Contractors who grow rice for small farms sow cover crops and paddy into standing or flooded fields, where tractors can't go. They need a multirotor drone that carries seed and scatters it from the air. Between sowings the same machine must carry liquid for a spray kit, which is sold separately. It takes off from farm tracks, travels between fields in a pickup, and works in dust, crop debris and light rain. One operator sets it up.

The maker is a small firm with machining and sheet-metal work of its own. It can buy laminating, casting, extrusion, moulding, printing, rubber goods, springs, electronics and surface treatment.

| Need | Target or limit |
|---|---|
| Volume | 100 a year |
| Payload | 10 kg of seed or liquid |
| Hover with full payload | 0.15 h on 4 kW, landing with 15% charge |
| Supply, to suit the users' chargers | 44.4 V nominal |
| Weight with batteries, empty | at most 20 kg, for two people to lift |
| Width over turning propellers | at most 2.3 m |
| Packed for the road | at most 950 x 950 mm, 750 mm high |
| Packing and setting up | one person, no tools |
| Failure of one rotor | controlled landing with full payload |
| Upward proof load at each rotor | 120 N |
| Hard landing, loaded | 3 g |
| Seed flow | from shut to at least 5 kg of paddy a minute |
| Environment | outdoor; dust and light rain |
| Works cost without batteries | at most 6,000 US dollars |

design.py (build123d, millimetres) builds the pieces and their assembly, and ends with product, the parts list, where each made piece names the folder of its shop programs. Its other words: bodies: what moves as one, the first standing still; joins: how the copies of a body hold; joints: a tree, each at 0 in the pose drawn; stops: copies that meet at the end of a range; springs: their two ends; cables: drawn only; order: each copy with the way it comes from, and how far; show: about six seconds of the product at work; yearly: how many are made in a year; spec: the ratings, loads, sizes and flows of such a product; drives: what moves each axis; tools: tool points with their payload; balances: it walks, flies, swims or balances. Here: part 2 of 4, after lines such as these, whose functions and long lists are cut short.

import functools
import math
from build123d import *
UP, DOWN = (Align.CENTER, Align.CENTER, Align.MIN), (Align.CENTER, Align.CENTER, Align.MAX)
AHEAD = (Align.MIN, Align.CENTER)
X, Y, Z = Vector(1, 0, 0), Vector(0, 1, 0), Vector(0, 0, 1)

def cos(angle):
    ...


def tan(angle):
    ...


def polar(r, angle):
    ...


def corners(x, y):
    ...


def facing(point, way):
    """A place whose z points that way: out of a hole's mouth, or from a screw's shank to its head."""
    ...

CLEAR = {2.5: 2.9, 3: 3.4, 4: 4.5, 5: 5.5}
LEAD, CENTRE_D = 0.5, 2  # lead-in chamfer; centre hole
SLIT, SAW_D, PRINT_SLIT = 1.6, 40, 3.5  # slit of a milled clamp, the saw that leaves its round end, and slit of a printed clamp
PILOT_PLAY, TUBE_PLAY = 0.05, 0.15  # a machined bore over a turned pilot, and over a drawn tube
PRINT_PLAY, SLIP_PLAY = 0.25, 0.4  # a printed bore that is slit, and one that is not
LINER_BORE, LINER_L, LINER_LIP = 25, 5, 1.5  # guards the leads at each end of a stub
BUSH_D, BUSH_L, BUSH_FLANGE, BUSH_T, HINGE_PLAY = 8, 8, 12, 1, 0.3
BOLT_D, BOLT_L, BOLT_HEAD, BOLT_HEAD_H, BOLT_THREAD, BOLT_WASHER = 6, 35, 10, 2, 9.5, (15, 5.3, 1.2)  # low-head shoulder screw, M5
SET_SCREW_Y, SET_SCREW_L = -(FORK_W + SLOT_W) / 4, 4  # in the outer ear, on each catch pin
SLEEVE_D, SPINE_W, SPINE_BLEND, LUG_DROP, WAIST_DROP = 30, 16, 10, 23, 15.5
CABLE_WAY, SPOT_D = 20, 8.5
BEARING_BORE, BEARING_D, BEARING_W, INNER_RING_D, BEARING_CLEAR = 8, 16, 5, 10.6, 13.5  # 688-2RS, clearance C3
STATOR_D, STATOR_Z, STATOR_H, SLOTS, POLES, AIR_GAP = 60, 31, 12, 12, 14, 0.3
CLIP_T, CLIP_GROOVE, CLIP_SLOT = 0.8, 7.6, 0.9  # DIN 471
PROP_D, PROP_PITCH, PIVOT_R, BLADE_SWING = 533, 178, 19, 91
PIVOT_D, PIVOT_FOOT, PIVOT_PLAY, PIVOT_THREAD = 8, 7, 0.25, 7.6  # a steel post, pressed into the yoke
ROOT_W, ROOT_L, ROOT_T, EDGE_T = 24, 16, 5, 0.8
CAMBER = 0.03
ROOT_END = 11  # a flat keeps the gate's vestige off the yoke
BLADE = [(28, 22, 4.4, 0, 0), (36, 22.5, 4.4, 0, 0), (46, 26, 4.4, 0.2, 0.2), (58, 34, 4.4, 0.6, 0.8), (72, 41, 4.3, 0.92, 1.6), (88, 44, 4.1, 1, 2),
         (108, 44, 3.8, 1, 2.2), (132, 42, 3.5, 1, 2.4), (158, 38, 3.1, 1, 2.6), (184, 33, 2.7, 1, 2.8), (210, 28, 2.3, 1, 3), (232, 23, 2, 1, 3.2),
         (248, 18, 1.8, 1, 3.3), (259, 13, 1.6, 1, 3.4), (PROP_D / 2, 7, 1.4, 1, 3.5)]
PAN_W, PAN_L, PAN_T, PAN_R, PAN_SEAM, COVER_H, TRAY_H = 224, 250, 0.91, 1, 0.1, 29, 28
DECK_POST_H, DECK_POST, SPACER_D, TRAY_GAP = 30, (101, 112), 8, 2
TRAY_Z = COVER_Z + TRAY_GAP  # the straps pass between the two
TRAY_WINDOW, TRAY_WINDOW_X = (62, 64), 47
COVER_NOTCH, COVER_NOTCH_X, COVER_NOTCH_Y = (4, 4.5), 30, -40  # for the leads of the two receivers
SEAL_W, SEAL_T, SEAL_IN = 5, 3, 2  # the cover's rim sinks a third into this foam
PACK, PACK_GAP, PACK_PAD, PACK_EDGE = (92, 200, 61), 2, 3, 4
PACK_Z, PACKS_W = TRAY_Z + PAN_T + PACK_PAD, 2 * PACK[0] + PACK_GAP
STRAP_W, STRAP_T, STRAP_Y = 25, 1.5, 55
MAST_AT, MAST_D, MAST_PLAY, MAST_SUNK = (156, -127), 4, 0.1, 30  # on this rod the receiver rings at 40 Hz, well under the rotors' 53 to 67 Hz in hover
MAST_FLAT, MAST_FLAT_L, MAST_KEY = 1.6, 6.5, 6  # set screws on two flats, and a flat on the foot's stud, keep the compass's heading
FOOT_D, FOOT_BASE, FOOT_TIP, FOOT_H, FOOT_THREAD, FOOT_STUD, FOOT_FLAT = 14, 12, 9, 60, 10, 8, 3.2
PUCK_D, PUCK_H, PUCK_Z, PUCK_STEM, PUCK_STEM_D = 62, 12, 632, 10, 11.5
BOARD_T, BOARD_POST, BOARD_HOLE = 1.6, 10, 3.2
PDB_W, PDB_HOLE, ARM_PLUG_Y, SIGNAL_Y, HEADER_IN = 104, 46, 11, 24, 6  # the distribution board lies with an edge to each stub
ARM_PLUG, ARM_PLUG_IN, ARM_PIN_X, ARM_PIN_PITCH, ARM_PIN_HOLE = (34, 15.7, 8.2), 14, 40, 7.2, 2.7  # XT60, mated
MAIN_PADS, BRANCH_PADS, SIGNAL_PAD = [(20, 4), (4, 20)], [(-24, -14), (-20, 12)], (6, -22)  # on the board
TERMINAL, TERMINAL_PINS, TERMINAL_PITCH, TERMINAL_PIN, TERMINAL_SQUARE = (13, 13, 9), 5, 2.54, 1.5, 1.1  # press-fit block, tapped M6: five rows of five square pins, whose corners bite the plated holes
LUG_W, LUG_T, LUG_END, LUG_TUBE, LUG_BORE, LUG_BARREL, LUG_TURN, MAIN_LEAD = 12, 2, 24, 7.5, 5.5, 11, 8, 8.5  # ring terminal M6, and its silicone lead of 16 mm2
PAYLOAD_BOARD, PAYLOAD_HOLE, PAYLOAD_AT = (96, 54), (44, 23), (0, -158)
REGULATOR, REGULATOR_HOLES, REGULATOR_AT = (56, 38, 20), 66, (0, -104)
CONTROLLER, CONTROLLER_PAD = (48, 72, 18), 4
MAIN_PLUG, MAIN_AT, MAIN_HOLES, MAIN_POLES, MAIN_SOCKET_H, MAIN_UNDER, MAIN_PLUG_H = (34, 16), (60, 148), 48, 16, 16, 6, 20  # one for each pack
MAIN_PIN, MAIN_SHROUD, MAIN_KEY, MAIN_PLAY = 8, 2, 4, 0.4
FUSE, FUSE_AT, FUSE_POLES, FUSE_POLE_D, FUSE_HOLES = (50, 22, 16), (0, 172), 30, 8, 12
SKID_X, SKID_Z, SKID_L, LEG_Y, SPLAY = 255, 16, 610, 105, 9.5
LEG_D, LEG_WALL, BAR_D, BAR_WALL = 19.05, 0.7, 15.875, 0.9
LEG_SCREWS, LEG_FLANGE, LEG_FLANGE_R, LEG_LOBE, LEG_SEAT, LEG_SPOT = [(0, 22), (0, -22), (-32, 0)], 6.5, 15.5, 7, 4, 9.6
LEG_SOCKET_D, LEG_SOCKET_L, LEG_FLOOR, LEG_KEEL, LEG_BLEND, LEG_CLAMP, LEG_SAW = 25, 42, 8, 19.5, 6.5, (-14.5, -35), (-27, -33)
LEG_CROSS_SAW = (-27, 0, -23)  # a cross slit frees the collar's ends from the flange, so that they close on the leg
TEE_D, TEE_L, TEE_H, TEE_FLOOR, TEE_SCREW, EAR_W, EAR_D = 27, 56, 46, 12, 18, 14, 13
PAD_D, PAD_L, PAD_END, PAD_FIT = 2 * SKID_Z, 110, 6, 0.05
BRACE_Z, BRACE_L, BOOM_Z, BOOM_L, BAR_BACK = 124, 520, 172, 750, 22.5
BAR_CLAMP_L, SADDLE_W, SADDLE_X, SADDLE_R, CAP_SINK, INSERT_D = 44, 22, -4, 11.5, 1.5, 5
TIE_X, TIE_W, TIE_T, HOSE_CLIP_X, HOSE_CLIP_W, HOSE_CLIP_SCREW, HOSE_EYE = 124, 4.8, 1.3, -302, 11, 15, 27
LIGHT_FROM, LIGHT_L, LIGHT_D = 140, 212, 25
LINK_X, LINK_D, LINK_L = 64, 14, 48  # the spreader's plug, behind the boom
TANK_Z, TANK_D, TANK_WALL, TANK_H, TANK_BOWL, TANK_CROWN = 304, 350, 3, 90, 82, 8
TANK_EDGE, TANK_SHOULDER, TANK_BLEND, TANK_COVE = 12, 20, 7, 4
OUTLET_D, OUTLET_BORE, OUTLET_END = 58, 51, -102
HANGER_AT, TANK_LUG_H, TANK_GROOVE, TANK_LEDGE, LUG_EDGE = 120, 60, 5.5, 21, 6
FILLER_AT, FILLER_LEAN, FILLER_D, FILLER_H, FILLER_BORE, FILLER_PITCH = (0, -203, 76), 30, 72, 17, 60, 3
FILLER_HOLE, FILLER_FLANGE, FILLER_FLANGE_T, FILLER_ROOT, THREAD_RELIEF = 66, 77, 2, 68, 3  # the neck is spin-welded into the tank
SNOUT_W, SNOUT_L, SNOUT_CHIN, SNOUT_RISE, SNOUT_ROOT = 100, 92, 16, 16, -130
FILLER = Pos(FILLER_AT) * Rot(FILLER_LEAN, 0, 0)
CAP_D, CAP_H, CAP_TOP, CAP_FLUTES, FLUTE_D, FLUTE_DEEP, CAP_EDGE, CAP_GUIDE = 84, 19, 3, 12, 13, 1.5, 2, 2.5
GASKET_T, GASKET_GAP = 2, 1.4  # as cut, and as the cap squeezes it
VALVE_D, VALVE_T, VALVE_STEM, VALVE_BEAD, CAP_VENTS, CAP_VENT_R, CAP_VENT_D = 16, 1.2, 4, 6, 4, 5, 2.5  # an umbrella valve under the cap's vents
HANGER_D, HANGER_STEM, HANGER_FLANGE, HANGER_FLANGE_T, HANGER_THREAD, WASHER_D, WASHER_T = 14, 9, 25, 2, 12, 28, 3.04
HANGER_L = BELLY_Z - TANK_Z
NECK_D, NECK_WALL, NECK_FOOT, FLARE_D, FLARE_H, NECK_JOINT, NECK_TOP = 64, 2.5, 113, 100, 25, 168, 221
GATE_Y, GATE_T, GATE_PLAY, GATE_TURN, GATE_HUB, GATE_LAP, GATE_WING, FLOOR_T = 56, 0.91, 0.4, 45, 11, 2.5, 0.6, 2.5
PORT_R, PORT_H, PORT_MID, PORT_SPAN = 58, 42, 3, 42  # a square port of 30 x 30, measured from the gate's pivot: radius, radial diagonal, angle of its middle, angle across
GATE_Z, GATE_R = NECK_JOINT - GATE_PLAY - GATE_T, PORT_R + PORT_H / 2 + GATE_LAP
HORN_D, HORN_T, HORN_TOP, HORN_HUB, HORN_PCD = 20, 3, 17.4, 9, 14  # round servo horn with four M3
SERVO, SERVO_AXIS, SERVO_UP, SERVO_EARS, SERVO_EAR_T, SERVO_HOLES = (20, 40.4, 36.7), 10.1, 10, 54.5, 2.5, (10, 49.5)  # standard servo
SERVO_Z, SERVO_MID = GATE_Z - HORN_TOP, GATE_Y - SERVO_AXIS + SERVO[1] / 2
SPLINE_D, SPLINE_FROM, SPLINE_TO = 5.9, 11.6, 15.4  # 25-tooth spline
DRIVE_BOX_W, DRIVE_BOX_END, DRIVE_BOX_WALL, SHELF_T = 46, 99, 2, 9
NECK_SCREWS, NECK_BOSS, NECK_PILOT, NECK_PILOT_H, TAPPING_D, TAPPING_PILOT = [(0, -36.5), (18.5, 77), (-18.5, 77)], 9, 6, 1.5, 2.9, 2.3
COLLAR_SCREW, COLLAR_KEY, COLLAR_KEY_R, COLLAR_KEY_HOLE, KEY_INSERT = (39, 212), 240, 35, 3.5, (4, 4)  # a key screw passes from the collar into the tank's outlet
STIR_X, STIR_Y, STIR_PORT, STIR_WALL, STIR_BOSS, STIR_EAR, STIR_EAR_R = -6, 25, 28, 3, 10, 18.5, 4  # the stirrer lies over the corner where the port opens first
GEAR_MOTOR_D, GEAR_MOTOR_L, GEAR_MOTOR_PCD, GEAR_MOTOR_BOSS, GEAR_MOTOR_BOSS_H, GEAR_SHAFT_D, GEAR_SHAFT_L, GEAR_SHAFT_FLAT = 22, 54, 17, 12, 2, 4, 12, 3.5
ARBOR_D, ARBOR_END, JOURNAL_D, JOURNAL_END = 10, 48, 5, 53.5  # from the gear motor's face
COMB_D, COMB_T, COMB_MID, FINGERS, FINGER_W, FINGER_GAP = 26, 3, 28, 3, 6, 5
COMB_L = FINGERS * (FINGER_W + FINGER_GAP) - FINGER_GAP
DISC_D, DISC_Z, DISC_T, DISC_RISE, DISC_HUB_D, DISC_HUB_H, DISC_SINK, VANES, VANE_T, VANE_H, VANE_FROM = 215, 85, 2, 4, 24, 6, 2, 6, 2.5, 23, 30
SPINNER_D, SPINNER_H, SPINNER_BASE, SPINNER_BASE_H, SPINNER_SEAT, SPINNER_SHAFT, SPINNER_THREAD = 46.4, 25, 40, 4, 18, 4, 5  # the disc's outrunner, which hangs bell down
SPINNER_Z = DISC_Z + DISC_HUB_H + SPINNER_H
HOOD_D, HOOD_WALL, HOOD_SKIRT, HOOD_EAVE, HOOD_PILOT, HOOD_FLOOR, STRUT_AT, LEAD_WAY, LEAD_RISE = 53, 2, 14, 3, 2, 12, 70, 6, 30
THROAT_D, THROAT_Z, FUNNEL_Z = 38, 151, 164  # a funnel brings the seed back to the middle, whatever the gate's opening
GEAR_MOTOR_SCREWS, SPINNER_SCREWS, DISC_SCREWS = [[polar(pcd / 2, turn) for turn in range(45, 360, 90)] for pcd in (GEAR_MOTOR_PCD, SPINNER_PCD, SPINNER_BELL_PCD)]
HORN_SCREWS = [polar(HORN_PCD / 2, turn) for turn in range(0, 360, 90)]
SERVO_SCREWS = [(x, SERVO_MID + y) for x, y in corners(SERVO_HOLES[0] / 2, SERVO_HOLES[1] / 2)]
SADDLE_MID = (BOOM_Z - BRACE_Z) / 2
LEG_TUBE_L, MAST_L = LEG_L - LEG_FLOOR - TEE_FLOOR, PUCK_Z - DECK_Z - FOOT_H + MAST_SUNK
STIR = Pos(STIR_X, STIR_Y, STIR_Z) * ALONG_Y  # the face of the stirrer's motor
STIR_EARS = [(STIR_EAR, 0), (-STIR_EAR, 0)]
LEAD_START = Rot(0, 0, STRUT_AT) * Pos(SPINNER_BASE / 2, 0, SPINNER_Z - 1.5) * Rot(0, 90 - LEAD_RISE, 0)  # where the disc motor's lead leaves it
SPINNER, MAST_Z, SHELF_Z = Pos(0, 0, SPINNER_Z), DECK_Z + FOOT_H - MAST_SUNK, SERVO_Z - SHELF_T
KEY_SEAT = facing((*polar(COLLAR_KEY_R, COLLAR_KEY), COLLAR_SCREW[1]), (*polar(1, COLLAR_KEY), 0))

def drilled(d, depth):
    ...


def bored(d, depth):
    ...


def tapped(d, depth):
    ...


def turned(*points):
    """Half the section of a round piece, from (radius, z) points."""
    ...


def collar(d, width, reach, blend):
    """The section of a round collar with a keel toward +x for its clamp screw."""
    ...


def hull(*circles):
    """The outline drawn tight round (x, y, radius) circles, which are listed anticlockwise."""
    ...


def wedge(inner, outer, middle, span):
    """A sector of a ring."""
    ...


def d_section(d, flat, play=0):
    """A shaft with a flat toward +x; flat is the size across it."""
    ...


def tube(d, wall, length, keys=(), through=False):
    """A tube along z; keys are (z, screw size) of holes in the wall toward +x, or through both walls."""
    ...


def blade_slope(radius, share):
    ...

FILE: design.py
def blade_section(radius, chord, thick, share, rise, hand):
    """A flat bar at the root, a cambered aerofoil further out; the leading edge lies toward hand * y."""
    slope = blade_slope(radius, share)
    wide, nose, upper = chord / math.hypot(1, slope), 0.5 - 0.12 * share, 0.5 + 0.3 * share

    def spot(s, side):
        y = (nose - s) * wide
        swell = math.sin(math.pi * s ** (1 - 0.4 * share)) ** (0.3 + 0.4 * share) if 0 < s < 1 else 0
        arch = CAMBER * share * chord * 4 * s * (1 - s)
        return radius - PIVOT_R, hand * y, rise + y * slope + arch + side * (EDGE_T / 2 + (thick - EDGE_T) * swell * (upper if side > 0 else 1 - upper))

    steps = [(1 - cos(22.5 * k)) / 2 for k in range(9)]
    back, face = [spot(s, 1) for s in steps], [spot(s, -1) for s in steps[::-1]]
    return Wire([Edge.make_spline(back), Edge.make_line(back[-1], face[0]), Edge.make_spline(face), Edge.make_line(face[-1], back[0])])


def blade(hand):
    with BuildPart() as part:
        with BuildSketch() as root:
            Circle(ROOT_W / 2)
            Rectangle(ROOT_L, ROOT_W, align=AHEAD)
            split(bisect_by=Plane.YZ.offset(-ROOT_END))
        extrude(amount=ROOT_T / 2, both=True)
        add(Solid.make_loft([blade_section(*row, hand) for row in BLADE]))
        Hole((PIVOT_D + PIVOT_PLAY) / 2)
    return part.part


def make_blade_ccw():
    return blade(1)


def make_blade_cw():
    return blade(-1)


# ---- Top stack and mast
def pan(height):
    """A floor with four walls bent up from it, which meet at the corners."""
    outer = PAN_R + PAN_T
    with BuildPart() as part:
        Box(PAN_W - 2 * outer, PAN_L - 2 * outer, PAN_T, align=UP)
        for plane, across, along in ((Plane.XZ, PAN_W, PAN_L), (Plane.YZ, PAN_L, PAN_W)):
            with BuildSketch(plane) as channel:
                with Locations((0, height)):
                    RectangleRounded(across, 2 * height, outer)
                    RectangleRounded(across - 2 * PAN_T, 2 * (height - PAN_T), PAN_R, mode=Mode.SUBTRACT)
                    Rectangle(across, height, align=(Align.CENTER, Align.MIN), mode=Mode.SUBTRACT)
            extrude(amount=along / 2 - outer, both=True)
            with BuildSketch(plane):
                with Locations((0, outer)), GridLocations(across - PAN_T, 0, 2, 1):
                    Rectangle(PAN_T, height - outer, align=(Align.CENTER, Align.MIN))
            extrude(amount=along / 2 - PAN_T - PAN_SEAM, both=True)
        with Locations(*corners(*DECK_POST)):
            Hole(CLEAR[4] / 2)
    return part.part


def make_avionics_cover():
    with BuildPart() as cover:
        add(pan(COVER_H))
        with Locations((-COVER_NOTCH_X, PAN_L / 2, COVER_H), (-PAN_W / 2, COVER_NOTCH_Y, COVER_H)):
            Box(COVER_NOTCH[0], COVER_NOTCH[0], 2 * COVER_NOTCH[1], mode=Mode.SUBTRACT)
    return cover.part


def make_cover_gasket():
    with BuildPart() as gasket:
        with BuildSketch():
            RectangleRounded(PAN_W + 2 * (SEAL_W - SEAL_IN), PAN_L + 2 * (SEAL_W - SEAL_IN), SEAL_W)
            RectangleRounded(PAN_W - 2 * SEAL_IN, PAN_L - 2 * SEAL_IN, 1, mode=Mode.SUBTRACT)
        extrude(amount=SEAL_T)
    return gasket.part


def make_battery_tray():
    with BuildPart() as tray:
        add(pan(TRAY_H))
        with BuildSketch():
            with GridLocations(2 * TRAY_WINDOW_X, TRAY_WINDOW[1] + 10, 2, 3):
                RectangleRounded(*TRAY_WINDOW, 8)
            with Locations(*corners((PACKS_W + STRAP_T) / 2, STRAP_Y)):
                SlotOverall(STRAP_W + 6, 4, rotation=90)
        extrude(amount=PAN_T, mode=Mode.SUBTRACT)
    return tray.part


def pad(width, length, thick):
    with BuildPart() as part:
        with BuildSketch():
            RectangleRounded(width, length, 4)
        extrude(amount=thick)
    return part.part


def make_battery_pad():
    return pad(PACKS_W - 4, PACK[1], PACK_PAD)


def make_controller_pad():
    return pad(*CONTROLLER[:2], CONTROLLER_PAD)


def mast_foot_section():
    return [(FOOT_THREAD / 2 - 0.8, -FOOT_STUD), (FOOT_THREAD / 2, 0.8 - FOOT_STUD), (FOOT_THREAD / 2, 0), (FOOT_D / 2, 0), (FOOT_D / 2, FOOT_BASE), (FOOT_TIP / 2, FOOT_H)]


def make_mast_foot():
    with BuildPart() as foot:
        revolve(turned((0, -FOOT_STUD), *mast_foot_section(), (0, FOOT_H)))
        with BuildSketch():
            Circle(FOOT_THREAD)
            Circle(FOOT_THREAD / 2 - 0.75, mode=Mode.SUBTRACT)
        extrude(amount=-1.5, mode=Mode.SUBTRACT)  # the thread's relief
        with Locations((FOOT_FLAT, 0)):
            Box(FOOT_D, FOOT_D, FOOT_STUD, align=(Align.MIN, Align.CENTER, Align.MAX), mode=Mode.SUBTRACT)
        with Locations((0, 0, FOOT_H)):
            bored(MAST_D + MAST_PLAY, MAST_SUNK)
        with Locations(facing((FOOT_D / 2, 0, FOOT_H - MAST_SUNK + MAST_KEY), X)):
            drilled(3, FOOT_D / 2)
    return foot.part


def make_mast():
    with BuildPart() as mast:
        Cylinder(MAST_D / 2, MAST_L, align=UP)
        with Locations((MAST_FLAT, 0, MAST_KEY), (MAST_FLAT, 0, MAST_L - MAST_KEY)):
            Box(MAST_D, MAST_D, MAST_FLAT_L, align=(Align.MIN, Align.CENTER, Align.CENTER), mode=Mode.SUBTRACT)
    return mast.part


# ---- Landing gear
def make_leg_socket():
    """Drawn along its leg, with the origin where the leg's axis meets the hub."""
    seat = Plane(Rot(0, SPLAY, 0))
    with BuildPart() as socket:
        with BuildSketch(seat):
            add(hull((0, 0, LEG_FLANGE_R), *[(*LEG_SCREWS[k], LEG_LOBE) for k in (0, 2, 1)]))
        extrude(amount=-3 * LEG_FLANGE)
        split(bisect_by=Plane.XY.offset(-LEG_FLANGE))
        with BuildSketch(Plane.XY.offset(-LEG_SOCKET_L)):
            add(collar(LEG_SOCKET_D, SPINE_W, LEG_KEEL, LEG_BLEND), rotation=180)
        extrude(amount=LEG_SOCKET_L - LEG_FLANGE)
        with Locations(facing((0, 0, -LEG_SOCKET_L), -Z)):
            bored(LEG_D + TUBE_PLAY, LEG_SOCKET_L - LEG_FLOOR)
        with Locations(seat), Locations(*LEG_SCREWS):
            drilled(CLEAR[4], LEG_SEAT)
            with Locations((0, 0, -LEG_SEAT)):
                drilled(LEG_SPOT, 2 * LEG_FLANGE)
        with Locations(facing((LEG_CLAMP[0], LEG_SOCKET_D / 2, LEG_CLAMP[1]), Y)):
            drilled(SPOT_D, (LEG_SOCKET_D - SPINE_W) / 2)
            drilled(CLEAR[4], LEG_SOCKET_D / 2)
            drilled(4, LEG_SOCKET_D)
        with BuildSketch(Plane.XZ):
            with Locations((LEG_SAW[0], LEG_SAW[1] - SAW_D / 2)):
                SlotCenterToCenter(SAW_D, SAW_D, rotation=90)
        extrude(amount=SLIT / 2, both=True, mode=Mode.SUBTRACT)
        with Locations(LEG_CROSS_SAW):
            Cylinder(SAW_D / 2, SLIT, mode=Mode.SUBTRACT)
    return socket.part


def make_leg():
    return tube(LEG_D, LEG_WALL, LEG_TUBE_L)


def make_skid():
    return tube(LEG_D, LEG_WALL, SKID_L)


def make_boom():
    return tube(BAR_D, BAR_WALL, BOOM_L)


def make_brace():
    return tube(BAR_D, BAR_WALL, BRACE_L)


def make_skid_tee():
    """It wraps round the skid; two screws in its crotches shut it on skid and leg together."""
    screws = [(TEE_SCREW, TEE_SCREW), (-TEE_SCREW, TEE_SCREW)]
    with BuildPart() as tee:
        Cylinder(TEE_D / 2, TEE_L, rotation=(90, 0, 0))
        Cylinder(TEE_D / 2 - 0.2, TEE_H, align=UP)
        with BuildSketch(Plane.YZ):
            add(hull((*screws[0], EAR_D / 2), (0, TEE_H - EAR_D, EAR_D / 2), (*screws[1], EAR_D / 2), (-TEE_SCREW, 0, EAR_D / 2), (TEE_SCREW, 0, EAR_D / 2)))
        extrude(amount=EAR_W / 2, both=True)
        Cylinder((LEG_D + PRINT_PLAY) / 2, TEE_L, rotation=(90, 0, 0), mode=Mode.SUBTRACT)
        with Locations((0, 0, TEE_H)):
            bored(LEG_D + PRINT_PLAY, TEE_H - TEE_FLOOR)
        with Locations(*[facing((EAR_W / 2, y, z), X) for y, z in screws]):
            drilled(CLEAR[4], EAR_W)
        Box(PRINT_SLIT, TEE_L, TEE_H, align=UP, mode=Mode.SUBTRACT)
    return tee.part


def make_skid_foot():
    with BuildPart() as foot:
        with Locations((0, 0, PAD_END)):
            Cylinder(PAD_D / 2, PAD_L, align=DOWN)
        fillet(foot.edges().group_by(Axis.Z)[-1], 8)
        fillet(foot.edges().group_by(Axis.Z)[0], 3)
        drilled(LEG_D - PAD_FIT, PAD_L)
    return foot.part


def saddle():
    """Half of the jaws that hold brace and boom, seen along x."""
    with BuildSketch(mode=Mode.PRIVATE) as jaws:
        with Locations((0, SADDLE_MID)):
            SlotCenterToCenter(2 * SADDLE_MID, 2 * SADDLE_R, rotation=90)
        with Locations((0, 0), (0, 2 * SADDLE_MID)):
            Circle((BAR_D + TUBE_PLAY) / 2, mode=Mode.SUBTRACT)
        split(bisect_by=Plane.YZ.offset(SLIT / 2))
    return jaws.sketch


def make_bar_clamp_right():
    """A slit sleeve on a front leg, with the saddle for brace and boom behind it; the origin is on the leg, level with the brace."""
    lean = Rot(0, -SPLAY, 0)
    with BuildPart() as clamp:
        with Locations(lean):
            Cylinder(TEE_D / 2, BAR_CLAMP_L)
        with BuildSketch(Plane(lean * Rot(90, 0, 0))):
            add(hull((0, 0, EAR_D), (TEE_SCREW + 1, 0, EAR_D / 2)))
        extrude(amount=EAR_W / 2, both=True)
        with BuildSketch(Plane((SADDLE_X, BAR_BACK, 0), x_dir=-Y, z_dir=-X)):
            add(saddle())
        extrude(amount=SADDLE_W / 2, both=True)
        with Locations(facing((SADDLE_X, BAR_BACK - SLIT / 2, SADDLE_MID), Y)):
            drilled(INSERT_D, 8)  # heat-set insert M4
        with Locations(lean):
            Hole((LEG_D + PRINT_PLAY) / 2, BAR_CLAMP_L)
            Box(TEE_D, PRINT_SLIT, BAR_CLAMP_L, align=(Align.MIN, Align.CENTER, Align.CENTER), mode=Mode.SUBTRACT)
            with Locations(facing((TEE_SCREW + 1, EAR_W / 2, 0), Y)):
                drilled(CLEAR[4], EAR_W)
    return clamp.part


def make_bar_clamp_left():
    with BuildPart() as clamp:
        add(mirror(make_bar_clamp_right(), Plane.YZ, mode=Mode.PRIVATE))
    return clamp.part


def make_bar_cap():
    with BuildPart() as cap:
        with BuildSketch(Plane.YZ):
            add(saddle())
        extrude(amount=SADDLE_W / 2, both=True)
        with Locations(facing((0, SADDLE_R, SADDLE_MID), Y)):
            drilled(SPOT_D, CAP_SINK)
            drilled(CLEAR[4], SADDLE_R)
    return cap.part


def make_hose_clip():
    """Carries the hose of the spray kit; it stays on the boom."""
    with BuildPart() as clip:
        with BuildSketch(Plane.YZ):
            Circle(SADDLE_R)
            Rectangle(EAR_W, HOSE_EYE, align=(Align.CENTER, Align.MAX))
            with Locations((0, -HOSE_EYE)):
                Circle(EAR_W / 2)
                Circle(4, mode=Mode.SUBTRACT)
            Circle((BAR_D + PRINT_PLAY) / 2, mode=Mode.SUBTRACT)
            Rectangle(PRINT_SLIT, 2 * HOSE_EYE, align=(Align.CENTER, Align.MAX), mode=Mode.SUBTRACT)
        extrude(amount=HOSE_CLIP_W / 2, both=True)
        with Locations(facing((0, EAR_W / 2, -HOSE_CLIP_SCREW), Y)):
            drilled(CLEAR[4], EAR_W)
    return clip.part


# ---- Tank
@functools.cache
def tank_body(inset=0):
    """The tank as it leaves the mould, shut; with an inset, the room inside it."""
    r, cove = TANK_D / 2, TANK_COVE + inset
    lip, back = (FILLER * Pos(0, -SNOUT_L / 2, 0)).position, (FILLER * Pos(0, SNOUT_L / 2, 0)).position
    chin = (FILLER * Pos(0, -SNOUT_L / 2, -SNOUT_CHIN)).position
    with BuildPart() as body:
        with BuildSketch(Plane.XZ) as half:
            with BuildLine():
                ThreePointArc((-r, 0), (0, -TANK_BOWL), (r, 0))
                Line((r, 0), (r, TANK_H))
                ThreePointArc((r, TANK_H), (0, TANK_H + TANK_CROWN), (-r, TANK_H))
                Line((-r, TANK_H), (-r, 0))
            make_face()
            fillet(half.vertices().group_by(Axis.Y)[0], TANK_SHOULDER)
            fillet(half.vertices().filter_by(lambda v: abs(v.Y - TANK_H) < 0.01), TANK_EDGE)
            Rectangle(OUTLET_D, -OUTLET_END, align=(Align.CENTER, Align.MAX))
            fillet(half.vertices().group_by(Axis.Y)[1], TANK_COVE / 2)
            if inset:
                offset(amount=-inset)
            split(bisect_by=Plane.YZ)
        revolve(axis=Axis.Z)
        with BuildPart() as snout:
            with BuildSketch(Plane.YZ):
                Polygon((lip.Y, lip.Z), (chin.Y, chin.Z), (SNOUT_ROOT, chin.Z - (SNOUT_ROOT - chin.Y) * tan(SNOUT_RISE)), (SNOUT_ROOT, lip.Z + SNOUT_CHIN), (back.Y, back.Z), align=None)
                if inset:
                    offset(amount=-inset)
            extrude(amount=SNOUT_W / 2 - inset, both=True)
            fillet(snout.edges(), TANK_BLEND - inset)
        fillet(body.edges(Select.NEW), cove)
        for gap, low, high in ((TANK_LEDGE, -TANK_BOWL, inset), (TANK_LEDGE, TANK_LUG_H - inset, 2 * TANK_H), (TANK_GROOVE, -TANK_BOWL, 2 * TANK_H)):
            with BuildPart(mode=Mode.SUBTRACT) as recess:  # a grooved lug between two recesses at each hanger
                with BuildSketch(Plane.XY.offset(low)):
                    with Locations(*corners(HANGER_AT + r / 2, HANGER_AT + r / 2)):
                        RectangleRounded(r + 2 * (gap + inset), r + 2 * (gap + inset), gap + inset)
                extrude(amount=high - low)
                fillet(recess.edges().filter_by(Plane.XY), cove)
            if gap == TANK_LEDGE:
                fillet(body.edges(Select.NEW), LUG_EDGE - inset)
    return body.part


def make_tank():
    with BuildPart() as tank:
        add(tank_body())
        add(tank_body(TANK_WALL), mode=Mode.SUBTRACT)
        with Locations(FILLER):
            drilled(FILLER_HOLE, 2 * TANK_WALL)
        with Locations((0, 0, OUTLET_END + 2 * TANK_WALL)):
            drilled(OUTLET_BORE, 2 * TANK_WALL)
        with Locations(Pos(0, 0, -TANK_Z) * KEY_SEAT):
            drilled(COLLAR_KEY_HOLE, COLLAR_KEY_R / 2)
    return tank.part


def filler_section():
    r, root = FILLER_D / 2, FILLER_ROOT / 2
    return [(root, FILLER_H), (r, FILLER_H - (r - root) / 2), (r, FILLER_FLANGE_T), (FILLER_FLANGE / 2, FILLER_FLANGE_T), (FILLER_FLANGE / 2, 0), (FILLER_HOLE / 2, 0), (FILLER_HOLE / 2, -TANK_WALL)]


def make_filler_neck():
    with BuildPart() as neck:
        revolve(turned((FILLER_BORE / 2, FILLER_H), *filler_section(), (FILLER_BORE / 2, -TANK_WALL)))
        with BuildSketch(Plane.XY.offset(FILLER_FLANGE_T)):
            Circle(FILLER_D)
            Circle(FILLER_ROOT / 2, mode=Mode.SUBTRACT)
        extrude(amount=THREAD_RELIEF, mode=Mode.SUBTRACT)
    return neck.part


def make_tank_cap():
    """z = 0 is the face that bears on the gasket. Its plain mouth finds the neck before the coarse thread starts."""
    with BuildPart() as cap:
        with Locations((0, 0, CAP_TOP)):
            Cylinder(CAP_D / 2, CAP_H, align=DOWN)
        chamfer(cap.edges().group_by(Axis.Z)[-1], CAP_EDGE)
        drilled(FILLER_D, CAP_H)
        drilled(FILLER_D + 1, THREAD_RELIEF)
        with Locations(facing((0, 0, CAP_TOP - CAP_H), -Z)):
            drilled(FILLER_D + 1, CAP_GUIDE)
        Hole(VALVE_STEM / 2)
        with PolarLocations(CAP_VENT_R, CAP_VENTS):
            Hole(CAP_VENT_D / 2)
        with PolarLocations((CAP_D + FLUTE_D) / 2 - FLUTE_DEEP, CAP_FLUTES):
            Hole(FLUTE_D / 2)
    return cap.part


def make_cap_gasket():
    """It sits in the cap's thread relief."""
    return ring(FILLER_D + 1.08, FILLER_BORE - 2, GASKET_T)


def make_cap_valve():
    """Its skirt covers the cap's vents from inside: air can come in, and liquid can't get out. The bead keeps it in the cap."""
    with BuildPart() as valve:
        Cylinder(VALVE_D / 2, VALVE_T, align=DOWN)
        Cylinder(VALVE_STEM / 2, CAP_TOP, align=UP)
        with Locations((0, 0, CAP_TOP)):
            Cylinder(VALVE_BEAD / 2, VALVE_T, align=UP)
    return valve.part


def hanger_section():
    stem, flange = HANGER_STEM / 2, TANK_LUG_H + HANGER_FLANGE_T
    return [(stem, 0), (stem, TANK_LUG_H), (HANGER_FLANGE / 2, TANK_LUG_H), (HANGER_FLANGE / 2, flange), (HANGER_D / 2, flange), (HANGER_D / 2, HANGER_L)]


def make_tank_hanger():
    with BuildPart() as hanger:
        revolve(turned((0, 0), *hanger_section(), (0, HANGER_L)))
        with Locations(facing((0, 0, HANGER_L), Z), facing((0, 0, 0), -Z)):
            tapped(5, HANGER_THREAD)
    return hanger.part


def make_hanger_washer():
    return tube(WASHER_D, (WASHER_D - CLEAR[5]) / 2, WASHER_T)


# ---- Spreader
def swung(radius, angle):
    """A point seen from the gate's pivot; the angle runs from the neck's axis toward +x, as the gate opens."""
    return Vector(*polar(radius, angle - 90))


def port_corners(turn=0):
    """The corner that opens first, the outer, the last and the inner."""
    mid = PORT_MID + turn
    return [swung(PORT_R, mid - PORT_SPAN / 2), swung(PORT_R + PORT_H / 2, mid), swung(PORT_R, mid + PORT_SPAN / 2), swung(PORT_R - PORT_H / 2, mid)]


def gate_corners(turn=0):
    """Anticlockwise: the notch's inner wing, root and outer wing, the two ends of the rim, and the tail."""
    _, outer, root, inner = port_corners(turn - GATE_TURN)
    return [root + (inner - root) * GATE_WING, root, root + (outer - root) * GATE_WING, swung(GATE_R, turn + PORT_MID - GATE_TURN * GATE_WING),
            swung(GATE_R, turn + PORT_MID + GATE_LAP), swung(PORT_R, turn + PORT_MID + PORT_SPAN / 2 + 2 * GATE_LAP)]


def make_seed_gate():
    """Drawn shut, about its pivot on the servo's horn. Its notch and the port's corner leave one opening, a kite at first, which grains can't span."""
    inner, root, outer, first, last, tail = gate_corners()
    with BuildPart() as gate:
        with BuildSketch():
            with BuildLine():
                Polyline((-GATE_HUB, 0), inner, root, outer, first)
                RadiusArc(first, last, -GATE_R)
                Polyline(last, tail, (GATE_HUB, 0))
                RadiusArc((GATE_HUB, 0), (0, GATE_HUB), -GATE_HUB)
                RadiusArc((0, GATE_HUB), (-GATE_HUB, 0), -GATE_HUB)
            make_face()
            Circle(3.1, mode=Mode.SUBTRACT)  # round the head of the horn's screw
            with Locations(*HORN_SCREWS):
                Circle(CLEAR[3] / 2, mode=Mode.SUBTRACT)
        extrude(amount=GATE_T)
    return gate.part


def drive_box():
    """The servo's box and the front lug, as seen from above."""
    with BuildSketch(mode=Mode.PRIVATE) as outline:
        with Locations((0, DRIVE_BOX_END / 2)):
            RectangleRounded(DRIVE_BOX_W, DRIVE_BOX_END, 5)
        add(hull((0, -NECK_D / 4, 7), (*NECK_SCREWS[0], NECK_BOSS / 2)))
        Circle(NECK_D / 2 - 1, mode=Mode.SUBTRACT)
    return outline.sketch


def visor():
    """It covers the gate, shut and open."""
    on = lambda point, r: (point.X, point.Y + GATE_Y, r)
    shut, wide = gate_corners(), gate_corners(GATE_TURN)
    return hull((0, 0, NECK_D / 2 + 2), on(wide[4], 4), on(wide[5], 4), (0, GATE_Y, GATE_HUB + 3), on(shut[2], 2), on(shut[3], 2))


def make_lower_housing():
    """The flared chute with its funnel, the hood from which the disc's motor hangs, and the servo's box."""
    r, bore, hood, knee, eave = NECK_D / 2, NECK_D / 2 - NECK_WALL, HOOD_D / 2, NECK_FOOT + FLARE_H, SPINNER_Z + HOOD_EAVE
    pilot, skirt = (SPINNER_BASE + SLIP_PLAY) / 2, SPINNER_Z - HOOD_SKIRT
    with BuildPart() as housing:
        revolve(turned((FLARE_D / 2, NECK_FOOT), (r, knee), (r, NECK_JOINT), (bore, NECK_JOINT), (bore, FUNNEL_Z), (THROAT_D / 2, THROAT_Z), (THROAT_D / 2 + 1.5, THROAT_Z - 1),
                       (bore, FUNNEL_Z - 3), (bore, knee - 1), (FLARE_D / 2 - 3, NECK_FOOT)))
        with BuildSketch(*[Plane(Rot(0, 0, STRUT_AT + turn) * Rot(90, 0, 0)) for turn in (0, 120, 240)]):
            Polygon((hood - 1, NECK_FOOT), (FLARE_D / 2 - 2, NECK_FOOT), (r - 1, knee - 1), (hood - 1, eave), align=None)
        extrude(amount=NECK_WALL / 2, both=True)
        with Locations(LEAD_START * Pos(0, 0, 4)):
            Cylinder(LEAD_WAY / 2 + 1.5, hood - 4, align=UP)
        revolve(turned((hood, skirt), (hood, eave), (2, eave + hood - 2), (0, eave + hood - 2), (0, SPINNER_Z), (hood - HOOD_WALL, SPINNER_Z), (hood - HOOD_WALL, skirt)))
        revolve(turned((0, skirt), (hood - HOOD_WALL, skirt), (hood - HOOD_WALL, SPINNER_Z - HOOD_PILOT), (pilot + LEAD, SPINNER_Z - HOOD_PILOT), (pilot, SPINNER_Z - HOOD_PILOT + LEAD),
                       (pilot, SPINNER_Z), (0, SPINNER_Z)), mode=Mode.SUBTRACT)
        with Locations((0, 0, SPINNER_Z)):
            Cylinder(SPINNER_SEAT / 2 - 1, HOOD_FLOOR + 3, align=UP, mode=Mode.SUBTRACT)
        with Locations(*[(x, y, SPINNER_Z + HOOD_FLOOR) for x, y in SPINNER_SCREWS]):
            drilled(CLEAR[3], HOOD_FLOOR)
            Cylinder(3.1, HOOD_FLOOR, align=UP, mode=Mode.SUBTRACT)
        with Locations(LEAD_START):
            Cylinder(LEAD_WAY / 2, FLARE_D / 3, align=UP, mode=Mode.SUBTRACT)  # straight, so that the lead's plugs pass
        with BuildSketch(Plane.XY.offset(SHELF_Z)):
            add(drive_box())
        extrude(amount=NECK_JOINT - SHELF_Z)
        with BuildSketch(Plane.XY.offset(SERVO_Z)):
            with Locations((0, DRIVE_BOX_END / 2)):
                RectangleRounded(DRIVE_BOX_W - 2 * DRIVE_BOX_WALL, DRIVE_BOX_END - 2 * DRIVE_BOX_WALL, 3)
            Circle(r, mode=Mode.SUBTRACT)
            with Locations(*NECK_SCREWS[1:]):
                Circle(NECK_BOSS / 2, mode=Mode.SUBTRACT)
        extrude(amount=NECK_JOINT - SERVO_Z, mode=Mode.SUBTRACT)
        with BuildSketch(Plane.XY.offset(GATE_Z - GATE_PLAY)):  # the slot in which the gate swings
            with Locations((0, GATE_Y + GATE_HUB + 1)):
                Rectangle(2 * GATE_R, 2 * GATE_R, align=(Align.CENTER, Align.MAX))
            with Locations((0, GATE_Y)):
                Circle(GATE_R + 1, mode=Mode.INTERSECT)
        extrude(amount=GATE_T + 2 * GATE_PLAY, mode=Mode.SUBTRACT)
        with Locations((0, SERVO_MID, SERVO_Z)):
            Box(SERVO[0] + 0.5, SERVO[1] + 0.5, SHELF_T, align=DOWN, mode=Mode.SUBTRACT)
            with Locations((0, -SERVO[1] / 2)):
                Box(5, 5, SHELF_T, align=DOWN, mode=Mode.SUBTRACT)  # lets the servo's lead through
        with Locations(*[(x, y, NECK_JOINT) for x, y in NECK_SCREWS]):
            Cone(NECK_PILOT / 2, NECK_PILOT / 2 - 0.3, NECK_PILOT_H - 0.2, align=UP)
        with Locations(*[(x, y, SERVO_Z) for x, y in SERVO_SCREWS], *[(x, y, NECK_JOINT + NECK_PILOT_H) for x, y in NECK_SCREWS]):
            drilled(TAPPING_PILOT, SHELF_T)
    return housing.part


def stirrer_flange(grow=0):
    return hull((0, 0, STIR_PORT / 2 + grow), (*STIR_EARS[0], STIR_EAR_R + grow / 4), (0, 0, STIR_PORT / 2 + grow), (*STIR_EARS[1], STIR_EAR_R + grow / 4))

def make_upper_housing():
    """The slit collar on the tank's outlet, the stirrer's chamber, and the floor with the port."""
    r, bore, grip, outlet, floor = NECK_D / 2, OUTLET_D / 2 - TANK_WALL, (OUTLET_D + PRINT_PLAY) / 2, TANK_Z + OUTLET_END, NECK_JOINT + FLOOR_T
    with BuildPart() as housing:
        revolve(turned((0, NECK_JOINT), (r, NECK_JOINT), (r, NECK_TOP), (grip + LEAD, NECK_TOP), (grip, NECK_TOP - LEAD), (grip, outlet), (0, outlet)))
        with BuildSketch(Plane.XY.offset(NECK_JOINT)):
            add(drive_box())
            add(visor())
            with Locations((0, GATE_Y)):
                Circle(HORN_D / 2 + 0.5, mode=Mode.SUBTRACT)  # round the heads of the gate's screws
        extrude(amount=FLOOR_T)
        with BuildSketch(Plane(STIR).offset(STIR_BOSS)):
            add(stirrer_flange(2))
        extrude(amount=-STIR_Y)
        with Locations((0, 0, outlet)):
            drilled(2 * bore, outlet - floor)
        with BuildSketch(Plane.XY.offset(NECK_JOINT)) as port:
            with Locations((0, GATE_Y)):
                Polygon(*port_corners(), align=None)
            fillet(port.vertices(), 2)
        extrude(amount=FLOOR_T, mode=Mode.SUBTRACT)
        with Locations(STIR * Pos(0, 0, STIR_BOSS)):
            bored(STIR_PORT - SLIP_PLAY / 4, STIR_Y)
            drilled(JOURNAL_D + SLIP_PLAY, STIR_BOSS + JOURNAL_END + SLIP_PLAY)
            with Locations(*STIR_EARS):
                drilled(TAPPING_PILOT, SHELF_T)
        with Locations(KEY_SEAT):
            Cylinder(KEY_INSERT[0], COLLAR_KEY_R - r + 1, align=DOWN)
            drilled(*KEY_INSERT)  # heat-set insert M3
            drilled(CLEAR[3], COLLAR_KEY_R - bore)
        with BuildSketch(Plane.YZ):
            add(hull((COLLAR_SCREW[0], COLLAR_SCREW[1], EAR_D / 2), (r + 5, COLLAR_SCREW[1], EAR_D / 2 + 0.5)))
        extrude(amount=EAR_W / 2, both=True)
        with Locations(facing((EAR_W / 2, *COLLAR_SCREW), X)):
            drilled(CLEAR[4], EAR_W)
        with Locations((0, r + 8, outlet)):
            Box(PRINT_SLIT, 24, NECK_TOP - outlet, align=UP, mode=Mode.SUBTRACT)
        with BuildSketch(Plane.XY.offset(outlet)):  # a cross slit frees the collar's ends
            add(wedge(grip, r + 1, 90, 140))
        extrude(amount=SLIT, mode=Mode.SUBTRACT)
        with Locations(*[(x, y, NECK_JOINT) for x, y in NECK_SCREWS]):
            Cylinder(NECK_BOSS / 2, FLOOR_T + NECK_PILOT_H, align=UP)
            Cylinder((NECK_PILOT + PRINT_PLAY) / 2, NECK_PILOT_H, align=UP, mode=Mode.SUBTRACT)
            Cylinder(CLEAR[3] / 2, FLOOR_T + NECK_PILOT_H, align=UP, mode=Mode.SUBTRACT)
    return housing.part


def make_stirrer_mount():
    """It plugs the chamber's rear port, and draws out of it with motor and stirrer; z = 0 is the motor's face."""
    with BuildPart() as mount:
        with Locations((0, 0, -STIR_WALL)):
            Cylinder((STIR_PORT - SLIP_PLAY) / 2, STIR_WALL + STIR_BOSS, align=UP)
        chamfer(mount.edges().group_by(Axis.Z)[0], LEAD)
        with BuildSketch(Plane.XY.offset(STIR_BOSS)):
            add(stirrer_flange(-LEAD))
        extrude(amount=STIR_WALL)
        with Locations((0, 0, STIR_BOSS + STIR_WALL)):
            bored(GEAR_MOTOR_D + 2 * SLIP_PLAY, STIR_BOSS + STIR_WALL)
        drilled(GEAR_MOTOR_BOSS + PRINT_PLAY, GEAR_MOTOR_BOSS_H + 0.2)
        Hole(ARBOR_D / 2 + SLIP_PLAY)
        with Locations(*GEAR_MOTOR_SCREWS):
            Hole(CLEAR[2.5] / 2)
        with Locations(*STIR_EARS):
            Hole(CLEAR[3] / 2)
    return mount.part


def make_stirrer():
    """The arbor of the comb: one end sits on the flat of the motor's shaft, the other runs in the chamber's front wall."""
    r, journal, hub = ARBOR_D / 2, JOURNAL_D / 2, -GEAR_MOTOR_BOSS_H - SLIP_PLAY
    with BuildPart() as stirrer:
        revolve(turned((0, hub), (r, hub), (r, 2 - ARBOR_END), (journal, -ARBOR_END), (journal, LEAD - JOURNAL_END), (journal - LEAD, -JOURNAL_END), (0, -JOURNAL_END)))
        with BuildSketch():
            add(d_section(GEAR_SHAFT_D, GEAR_SHAFT_FLAT, PRINT_PLAY))
        extrude(amount=-GEAR_SHAFT_L - LEAD, mode=Mode.SUBTRACT)
        with Locations((0, 0, hub)):
            bored(GEAR_SHAFT_D + PRINT_PLAY, 2)
        with Locations((0, 0, -COMB_MID)):
            Box(ARBOR_D, COMB_T + 0.1, COMB_L + PRINT_PLAY, mode=Mode.SUBTRACT)
    return stirrer.part


def make_stirrer_comb():
    """Its rubber fingers sweep the port at 90 rpm, and bend round a grain rather than crack it."""
    with BuildPart() as comb:
        with BuildSketch():
            Rectangle(ARBOR_D, COMB_L)
            with GridLocations(0, FINGER_W + FINGER_GAP, 1, FINGERS):
                RectangleRounded(COMB_D, FINGER_W, 2)
        extrude(amount=COMB_T)
    return comb.part


def make_spreader_disc():
    r, hub, top = DISC_D / 2, DISC_HUB_D / 2, DISC_Z + DISC_HUB_H
    with BuildPart() as disc:
        revolve(turned((0, DISC_Z), (1.5 * hub, DISC_Z), (r, DISC_Z + DISC_RISE), (r, DISC_Z + DISC_RISE + DISC_T), (VANE_FROM, DISC_Z + DISC_T + 1), (hub, top), (0, top)))
        with BuildSketch(*[Plane(Rot(0, 0, 360 * k / VANES) * Rot(90, 0, 0)) for k in range(VANES)]):
            Polygon((VANE_FROM, DISC_Z + 1), (r - 1, DISC_Z + DISC_RISE + 1), (r - 1, DISC_Z + 0.65 * VANE_H), (FLARE_D / 2, DISC_Z + VANE_H), (VANE_FROM, DISC_Z + VANE_H / 2), align=None)
        extrude(amount=VANE_T / 2, both=True)
        with Locations((0, 0, top)):
            bored(SPINNER_SHAFT + PRINT_PLAY, DISC_HUB_H)
        with Locations(*DISC_SCREWS):
            Hole(CLEAR[3] / 2)
        with Locations(facing((0, 0, DISC_Z), -Z)):
            drilled(SPINNER_SEAT + 1, DISC_SINK)
    return disc.part


# ---- Boards, bare
def board(width, length, holes):
    with BuildPart() as part:
        with BuildSketch():
            RectangleRounded(width, length, 3)
            with Locations(*corners(*holes)):
                Circle(BOARD_HOLE / 2, mode=Mode.SUBTRACT)
        extrude(amount=BOARD_T)
    return part.part


def make_distribution_board():
    with BuildPart() as part:
        add(board(PDB_W, PDB_W, (PDB_HOLE, PDB_HOLE)))
        with Locations(*MAIN_PADS), Locations(Rot(0, 0, 45)), GridLocations(TERMINAL_PITCH, TERMINAL_PITCH, TERMINAL_PINS, TERMINAL_PINS):
            Hole(TERMINAL_PIN / 2)
        with PolarLocations(ARM_PIN_X, 4), GridLocations(0, 2 * ARM_PLUG_Y, 1, 2), GridLocations(0, ARM_PIN_PITCH, 1, 2):
            Hole(ARM_PIN_HOLE / 2)
    return part.part


def make_payload_board():
    return board(*PAYLOAD_BOARD, PAYLOAD_HOLE)


# ---- Bought parts
def screw(head, d, length):
    """ISO 4762 cap, ISO 7380 button, or a pan-head tapping screw."""
    across, high, key = {"cap": {3: (5.5, 3, 2.5), 4: (7, 4, 3)}, "pan": {2.9: (5.5, 2.4, 2)},
                         "button": {2.5: (4.7, 1.4, 1.5), 3: (5.7, 1.65, 2), 4: (7.6, 2.2, 2.5), 5: (9.5, 2.75, 3), 6: (10.5, 3.3, 4)}}[head][d]
    with BuildPart() as part:
        Cylinder(across / 2, high, align=UP)
        fillet(part.edges().group_by(Axis.Z)[-1], 0.3 if head == "cap" else 0.8 * high if head == "button" else high / 2)
        Cylinder(d / 2, length, align=DOWN)
        with BuildSketch(Plane.XY.offset(high)):
            RegularPolygon(key / 2, 6, major_radius=False)
        extrude(amount=-0.55 * high, mode=Mode.SUBTRACT)
    return part.part


def nut(d, flats, high, collar_h=0):
    with BuildPart() as part:
        with BuildSketch():
            RegularPolygon(flats / 2, 6, major_radius=False)
        extrude(amount=high)
        Cylinder(flats / 2 - 0.2, high + collar_h, align=UP)
        Hole(d / 2)
    return part.part


def ring(outer, inner, high):
    return tube(outer, (outer - inner) / 2, high)


def dowel(d, length):
    with BuildPart() as pin:
        Cylinder(d / 2, length, align=UP)
        chamfer(pin.edges().filter_by(GeomType.CIRCLE), 0.1 * d)
    return pin.part


def case(size, edge=2):
    """A cased unit that stands on z = 0."""
    with BuildPart() as part:
        Box(*size, align=UP)
        fillet(part.edges().filter_by(Axis.Z), edge)
        chamfer(part.edges().group_by(Axis.Z)[-1], edge / 3)
    return part.part


def make_set_screw():
    with BuildPart() as part:
        Cylinder(3 / 2, SET_SCREW_L, align=DOWN)
        chamfer(part.edges().group_by(Axis.Z)[0], 0.36)
        with BuildSketch():
            RegularPolygon(1.5 / 2, 6, major_radius=False)
        extrude(amount=-1.5, mode=Mode.SUBTRACT)
    return part.part


def spring_pin(d, length):
    """ISO 8752, as it sits in its hole; its slot faces -y."""
    with BuildPart() as pin:
        Cylinder(d / 2, length, align=DOWN)
        chamfer(pin.edges().filter_by(GeomType.CIRCLE), 3 * d / 16, 0.1 * d)
        Hole(0.3 * d)
        with Locations((0, -d / 2)):
            Box(0.12 * d, d, length, align=DOWN, mode=Mode.SUBTRACT)
    return pin.part


def disc_spring(outer, inner, thick, high):
    """As it is fitted; it stands on its outer edge."""
    with BuildPart() as disc:
        revolve(turned((outer / 2, 0), (outer / 2, thick), (inner / 2, high), (inner / 2, high - thick)))
    return disc.part


def make_hinge_bolt():
    with BuildPart() as bolt:
        Cylinder(BOLT_HEAD / 2, BOLT_HEAD_H, align=UP)
        Cylinder(BOLT_D / 2, BOLT_L, align=DOWN)
        chamfer(bolt.edges().group_by(Axis.Z)[0] + bolt.edges().group_by(Axis.Z)[-1], 0.2)
        Cylinder(5 / 2, BOLT_L + BOLT_THREAD, align=DOWN)
        chamfer(bolt.edges().group_by(Axis.Z)[0], LEAD)
        with BuildSketch(Plane.XY.offset(BOLT_HEAD_H)):
            RegularPolygon(3 / 2, 6, major_radius=False)
        extrude(amount=-BOLT_HEAD_H, mode=Mode.SUBTRACT)
    return bolt.part


def liner(hole, bore, lip, length):
    """A ribbed bush with a rounded bore, which keeps leads off a hole's edges."""
    with BuildPart() as bush:
        Cylinder(lip / 2, LINER_LIP, align=UP)
        Cylinder(hole / 2 + 0.04, length, align=DOWN)
        Hole(bore / 2)
        fillet(bush.edges().filter_by(GeomType.CIRCLE).filter_by(lambda edge: edge.radius < bore / 2 + 0.1), 1)
    return bush.part


def make_hinge_bush():
    with BuildPart() as bush:
        Cylinder(BUSH_FLANGE / 2, BUSH_T, align=UP)
        Cylinder(BUSH_D / 2, BUSH_L - BUSH_T, align=DOWN)
        Hole(BOLT_D / 2 + 0.02)
    return bush.part


def make_circlip():
    inner = CLIP_GROOVE / 2
    with BuildPart() as clip:
        with BuildSketch():
            with Locations((0, 0.3)):
                Circle(inner + 1.2)
            with Locations((2.1, -5.1), (-2.1, -5.1)):
                RectangleRounded(2.4, 3.2, 0.6)
                Circle(0.6, mode=Mode.SUBTRACT)
            Circle(inner, mode=Mode.SUBTRACT)
            Rectangle(1.8, 2 * inner, align=(Align.CENTER, Align.MAX), mode=Mode.SUBTRACT)
        extrude(amount=CLIP_T)
    return clip.part


def make_battery():
    with BuildPart() as pack:
        Box(*PACK, align=UP)
        fillet(pack.edges(), PACK_EDGE)
    return pack.part


def make_battery_strap():
    """It runs over both packs and under the tray; z = 0 is the tray's underside."""
    high = PACK_Z + PACK[2] - TRAY_Z
    with BuildPart() as strap:
        with BuildSketch(Plane.XZ) as loop:
            Rectangle(PACKS_W, high, align=(Align.CENTER, Align.MIN))
            fillet(loop.vertices().group_by(Axis.Y)[-1], PACK_EDGE)
            inside = loop.sketch_local
            offset(amount=STRAP_T)
            add(inside, mode=Mode.SUBTRACT)
        extrude(amount=STRAP_W / 2, both=True)
    return strap.part


def make_gnss_receiver():
    with BuildPart() as puck:
        Cylinder(PUCK_D / 2, PUCK_H, align=UP)
        fillet(puck.edges().group_by(Axis.Z)[-1], 7)
        fillet(puck.edges().group_by(Axis.Z)[0], 2)
        Cylinder(PUCK_STEM_D / 2, PUCK_STEM, align=DOWN)
        drilled(MAST_D + MAST_PLAY, PUCK_STEM)
        with Locations(facing((PUCK_STEM_D / 2, 0, -MAST_KEY), X)):
            drilled(3, PUCK_STEM_D / 2)
    return puck.part


def make_regulator():
    with BuildPart() as unit:
        add(case(REGULATOR))
        with BuildSketch():
            SlotCenterToCenter(REGULATOR_HOLES, 9)
            with GridLocations(REGULATOR_HOLES, 0, 2, 1):
                Circle(3 / 2, mode=Mode.SUBTRACT)
        extrude(amount=5)
        with Locations((0, 0, REGULATOR[2])), GridLocations(5, 0, 10, 1):
            Box(2.5, REGULATOR[1], 4, align=DOWN, mode=Mode.SUBTRACT)  # fins
    return unit.part


def main_section(grow=0):
    """The cut corners at one end let the plug in one way only."""
    with BuildSketch(mode=Mode.PRIVATE) as section:
        Rectangle(MAIN_PLUG[0] + 2 * grow, MAIN_PLUG[1] + 2 * grow)
        chamfer(section.vertices().group_by(Axis.X)[-1], MAIN_KEY + grow / 2)
    return section.sketch


def make_main_socket():
    """The airframe's half, dead until a pack is plugged in: its pins stand sunk in a shroud."""
    with BuildPart() as socket:
        with BuildSketch():
            RectangleRounded(*MAIN_PLUG, 4)
        extrude(amount=-MAIN_UNDER)
        extrude(main_section(MAIN_SHROUD), amount=MAIN_SOCKET_H)
        with BuildSketch():
            SlotCenterToCenter(MAIN_HOLES, 9)
            with GridLocations(MAIN_HOLES, 0, 2, 1):
                Circle(3 / 2, mode=Mode.SUBTRACT)
        extrude(amount=5)
        with BuildSketch(Plane.XY.offset(MAIN_SHROUD)):
            add(main_section(MAIN_PLAY / 2))
        extrude(amount=MAIN_SOCKET_H, mode=Mode.SUBTRACT)
        with GridLocations(MAIN_POLES, 0, 2, 1):
            Cylinder(MAIN_PIN / 2, MAIN_SOCKET_H - MAIN_SHROUD, align=UP)
    return socket.part


def make_main_plug():
    """The pack's half, always live: its two contacts are sockets, sunk in the nose."""
    nose = MAIN_SOCKET_H - MAIN_SHROUD - LEAD
    with BuildPart() as plug:
        extrude(main_section(MAIN_SHROUD), amount=MAIN_PLUG_H)
        chamfer(plug.edges().group_by(Axis.Z)[-1], 1)
        extrude(main_section(), amount=-nose)
        with Locations(facing((0, 0, -nose), -Z)), Locations(*[Vector(side * MAIN_POLES / 2, 0) for side in (1, -1)]):
            bored(MAIN_PIN, nose)
    return plug.part


def make_main_terminal():
    with BuildPart() as terminal:
        Box(*TERMINAL, align=UP)
        Hole(6 / 2)
        with Locations((0, 0, 0.5)):
            Box(TERMINAL[0], TERMINAL[1], 0.5, align=DOWN)
        with GridLocations(TERMINAL_PITCH, TERMINAL_PITCH, TERMINAL_PINS, TERMINAL_PINS):
            Box(TERMINAL_SQUARE, TERMINAL_SQUARE, 2 * BOARD_T, align=DOWN)
    return terminal.part


def make_main_lug():
    """The lead leaves along +x."""
    barrel = LUG_END - LUG_BARREL
    with BuildPart() as lug:
        with BuildSketch():
            Circle(LUG_W / 2)
            with Locations((LUG_W / 4, 0)):
                Rectangle(LUG_W / 2 + 0.2, LUG_W)
            Circle(3.2, mode=Mode.SUBTRACT)
        extrude(amount=LUG_T)
        with BuildSketch(Plane.YZ.offset(LUG_W / 2)), Locations((0, LUG_T / 2)):
            RectangleRounded(LUG_W, LUG_T, 0.2 * LUG_T)
        with BuildSketch(Plane.YZ.offset(barrel)), Locations((0, LUG_TUBE / 2)):
            RectangleRounded(LUG_TUBE, LUG_TUBE, LUG_TUBE / 2 - 0.02)
        loft()
        with Locations(facing((LUG_END, 0, LUG_TUBE / 2), X)):
            Cylinder(LUG_TUBE / 2, LUG_BARREL, align=DOWN)
            drilled(LUG_BORE, LUG_BARREL)
        with Locations((barrel + 1.3, 0, LUG_TUBE)):
            Cylinder(0.8, LUG_TUBE, mode=Mode.SUBTRACT)  # to see that the wire is home
    return lug.part


def make_main_fuse():
    """Its cover lifts off above the deck; its two poles reach down through it in sleeves."""
    with BuildPart() as holder:
        add(case(FUSE, 4))
        with GridLocations(FUSE_POLES, 0, 2, 1):
            Cylinder(FUSE_POLE_D / 2, MAIN_UNDER, align=DOWN)
        with GridLocations(FUSE_HOLES, 0, 2, 1):
            Cylinder(3 / 2, 6, align=UP, mode=Mode.SUBTRACT)
    return holder.part


def make_arm_plug():
    """An XT60 board socket with the arm's plug in it; the cut corners key them."""
    with BuildPart() as plug:
        Box(*ARM_PLUG, align=(Align.MIN, Align.CENTER, Align.MIN))
        chamfer(plug.edges().filter_by(Axis.X).group_by(Axis.Y)[-1], 2.5)
    return plug.part


def grommet(hole, bore, flange, thick, panel, sleeve=0):
    with BuildPart() as part:
        Cylinder(flange / 2, thick, align=DOWN)
        with Locations((0, 0, panel)):
            Cylinder(flange / 2, thick + sleeve, align=UP)
        Cylinder(hole / 2, panel, align=UP)
        Hole(bore / 2)
    return part.part


def make_bar_plug():
    with BuildPart() as plug:
        Cylinder(BAR_D / 2, 3, align=UP)
        fillet(plug.edges().group_by(Axis.Z)[-1], 1.5)
        Cylinder(BAR_D / 2 - BAR_WALL + 0.048, 11, align=DOWN)
    return plug.part


def tie(*circles, wide=TIE_W):
    """A cable tie round (x, y, radius) things that run along z; its head lies on the -x side of the first."""
    size = wide / TIE_W
    with BuildPart() as part:
        with BuildSketch():
            add(hull(*[(x, y, r + TIE_T * size) for x, y, r in circles]))
            add(hull(*circles), mode=Mode.SUBTRACT)
        extrude(amount=wide / 2, both=True)
        with Locations((-circles[0][2], 0, 0)):
            Box(5.6 * size, 8 * size, 7.9 * size, align=(Align.MAX, Align.CENTER, Align.CENTER))
    return part.part


def make_leg_light():
    """An LED strip in a silicone sleeve, on the -y side of a leg."""
    with BuildPart() as light:
        with BuildSketch():
            add(wedge(LEG_D / 2 + 0.02, LIGHT_D / 2, -90, 180))
        extrude(amount=LIGHT_L)
    return light.part


def make_spreader_plug():
    with BuildPart() as plug:
        Cylinder(LINK_D / 2, LINK_L, rotation=(0, 90, 0))
        chamfer(plug.edges().filter_by(GeomType.CIRCLE), 1.5)
    return plug.part


def make_servo_case():
    """z = 0 is the underside of its ears; the output stands on the z axis."""
    mid = SERVO_MID - GATE_Y
    with BuildPart() as servo:
        with Locations((0, mid, SERVO_UP)):
            Box(*SERVO, align=DOWN)
        fillet(servo.edges().filter_by(Axis.Z), 1)
        with BuildSketch():
            with Locations((0, mid)):
                RectangleRounded(SERVO[0], SERVO_EARS, 1.6)
                with GridLocations(*SERVO_HOLES, 2, 2):
                    Circle(2.2, mode=Mode.SUBTRACT)
        extrude(amount=SERVO_EAR_T)
        Cylinder(6.5, SPLINE_FROM, align=UP)
        with Locations((0, 0, SPLINE_FROM)):
            drilled(SPLINE_D + 0.2, 2)
    return servo.part


def make_servo_output():
    with BuildPart() as output:
        with Locations((0, 0, SPLINE_TO)):
            Cylinder(SPLINE_D / 2, SPLINE_TO - SPLINE_FROM + 2, align=DOWN)
            drilled(3, 4.8)
    return output.part


def make_servo_horn():
    with BuildPart() as horn:
        with Locations((0, 0, HORN_TOP)):
            Cylinder(HORN_D / 2, HORN_T, align=DOWN)
            Cylinder(HORN_HUB / 2, HORN_TOP - SPLINE_FROM - 0.4, align=DOWN)
        with Locations((0, 0, SPLINE_TO)):
            drilled(SPLINE_D, SPLINE_TO)
        Hole(CLEAR[3] / 2)
        with Locations(*HORN_SCREWS):
            Hole(3 / 2)
    return horn.part


def make_gear_motor():
    """It stands shaft down on z = 0."""
    with BuildPart() as motor:
        Cylinder(GEAR_MOTOR_D / 2, GEAR_MOTOR_L, align=UP)
        chamfer(motor.edges().filter_by(GeomType.CIRCLE), 0.5)
        Cylinder(GEAR_MOTOR_BOSS / 2, GEAR_MOTOR_BOSS_H, align=DOWN)
        with Locations(*GEAR_MOTOR_SCREWS):
            Cylinder(2.5 / 2, 4, align=UP, mode=Mode.SUBTRACT)
        Cylinder(GEAR_SHAFT_D / 2 + 0.1, 2 * GEAR_SHAFT_D + 0.2, mode=Mode.SUBTRACT)
    return motor.part


def make_gear_motor_shaft():
    with BuildPart() as shaft:
        extrude(d_section(GEAR_SHAFT_D, GEAR_SHAFT_FLAT), amount=-GEAR_SHAFT_L)
        Cylinder(GEAR_SHAFT_D / 2, 2 * GEAR_SHAFT_D)
    return shaft.part


def make_disc_motor():
    """Base and potted stator; z = 0 is the face by which it hangs."""
    with BuildPart() as motor:
        Cylinder(SPINNER_BASE / 2, SPINNER_H - SPINNER_THREAD - 1, align=DOWN)
        Hole(SPINNER_SHAFT / 2 + 0.1)
        with Locations(*SPINNER_SCREWS):
            drilled(3, SPINNER_THREAD)
    return motor.part


def make_disc_motor_bell():
    r, seat = SPINNER_D / 2, -SPINNER_H
    with BuildPart() as bell:
        revolve(turned((0, seat), (SPINNER_SEAT / 2, seat), (SPINNER_SEAT / 2, seat + 2), (r - 2, seat + 2), (r, seat + 4), (r, -SPINNER_BASE_H),
                       (SPINNER_BASE / 2 + AIR_GAP, -SPINNER_BASE_H), (SPINNER_BASE / 2 + AIR_GAP, seat + SPINNER_THREAD), (0, seat + SPINNER_THREAD)))
        Cylinder(SPINNER_SHAFT / 2, SPINNER_H + DISC_HUB_H - DISC_SINK, align=DOWN)
        with Locations(*DISC_SCREWS):
            Hole(3 / 2)
    return bell.part


def insert(d, outer, length):
    with BuildPart() as part:
        Cylinder(outer / 2, length, align=DOWN)
        Hole(d / 2)
    return part.part


def make_bearing_outer_ring():
    return ring(BEARING_D, INNER_RING_D + 0.2, BEARING_W)


def make_bearing_inner_ring():
    return ring(INNER_RING_D, BEARING_BORE, BEARING_W)


def above(points, z):
    """Places for screws that go in from above."""
    return [Pos(x, y, z) for x, y in points]


def below(points, z):
    return [facing((x, y, z), -Z) for x, y in points]


if __name__ == "__main__":
    m3x6, m3x8, m3x10, m5x12, m6x8, m2_5x6 = [screw("button", *size) for size in ((3, 6), (3, 8), (3, 10), (5, 12), (6, 8), (2.5, 6))]
    m4x8, m4x10, m4x12, m4x14, m4x16, m4x20, m4x22 = [screw("button", 4, length) for length in (8, 10, 12, 14, 16, 20, 22)]
    cap3x12, cap3x16, cap4x10, cap4x16, cap4x35 = [screw("cap", *size) for size in ((3, 12), (3, 16), (4, 10), (4, 16), (4, 35))]
    tapping, lock_nut, hinge_nut, mast_nut = screw("pan", TAPPING_D, 9.5), nut(4, 7, 3.2, 1.8), nut(5, 8, 4.7, 1.5), nut(FOOT_THREAD, 16, 5)
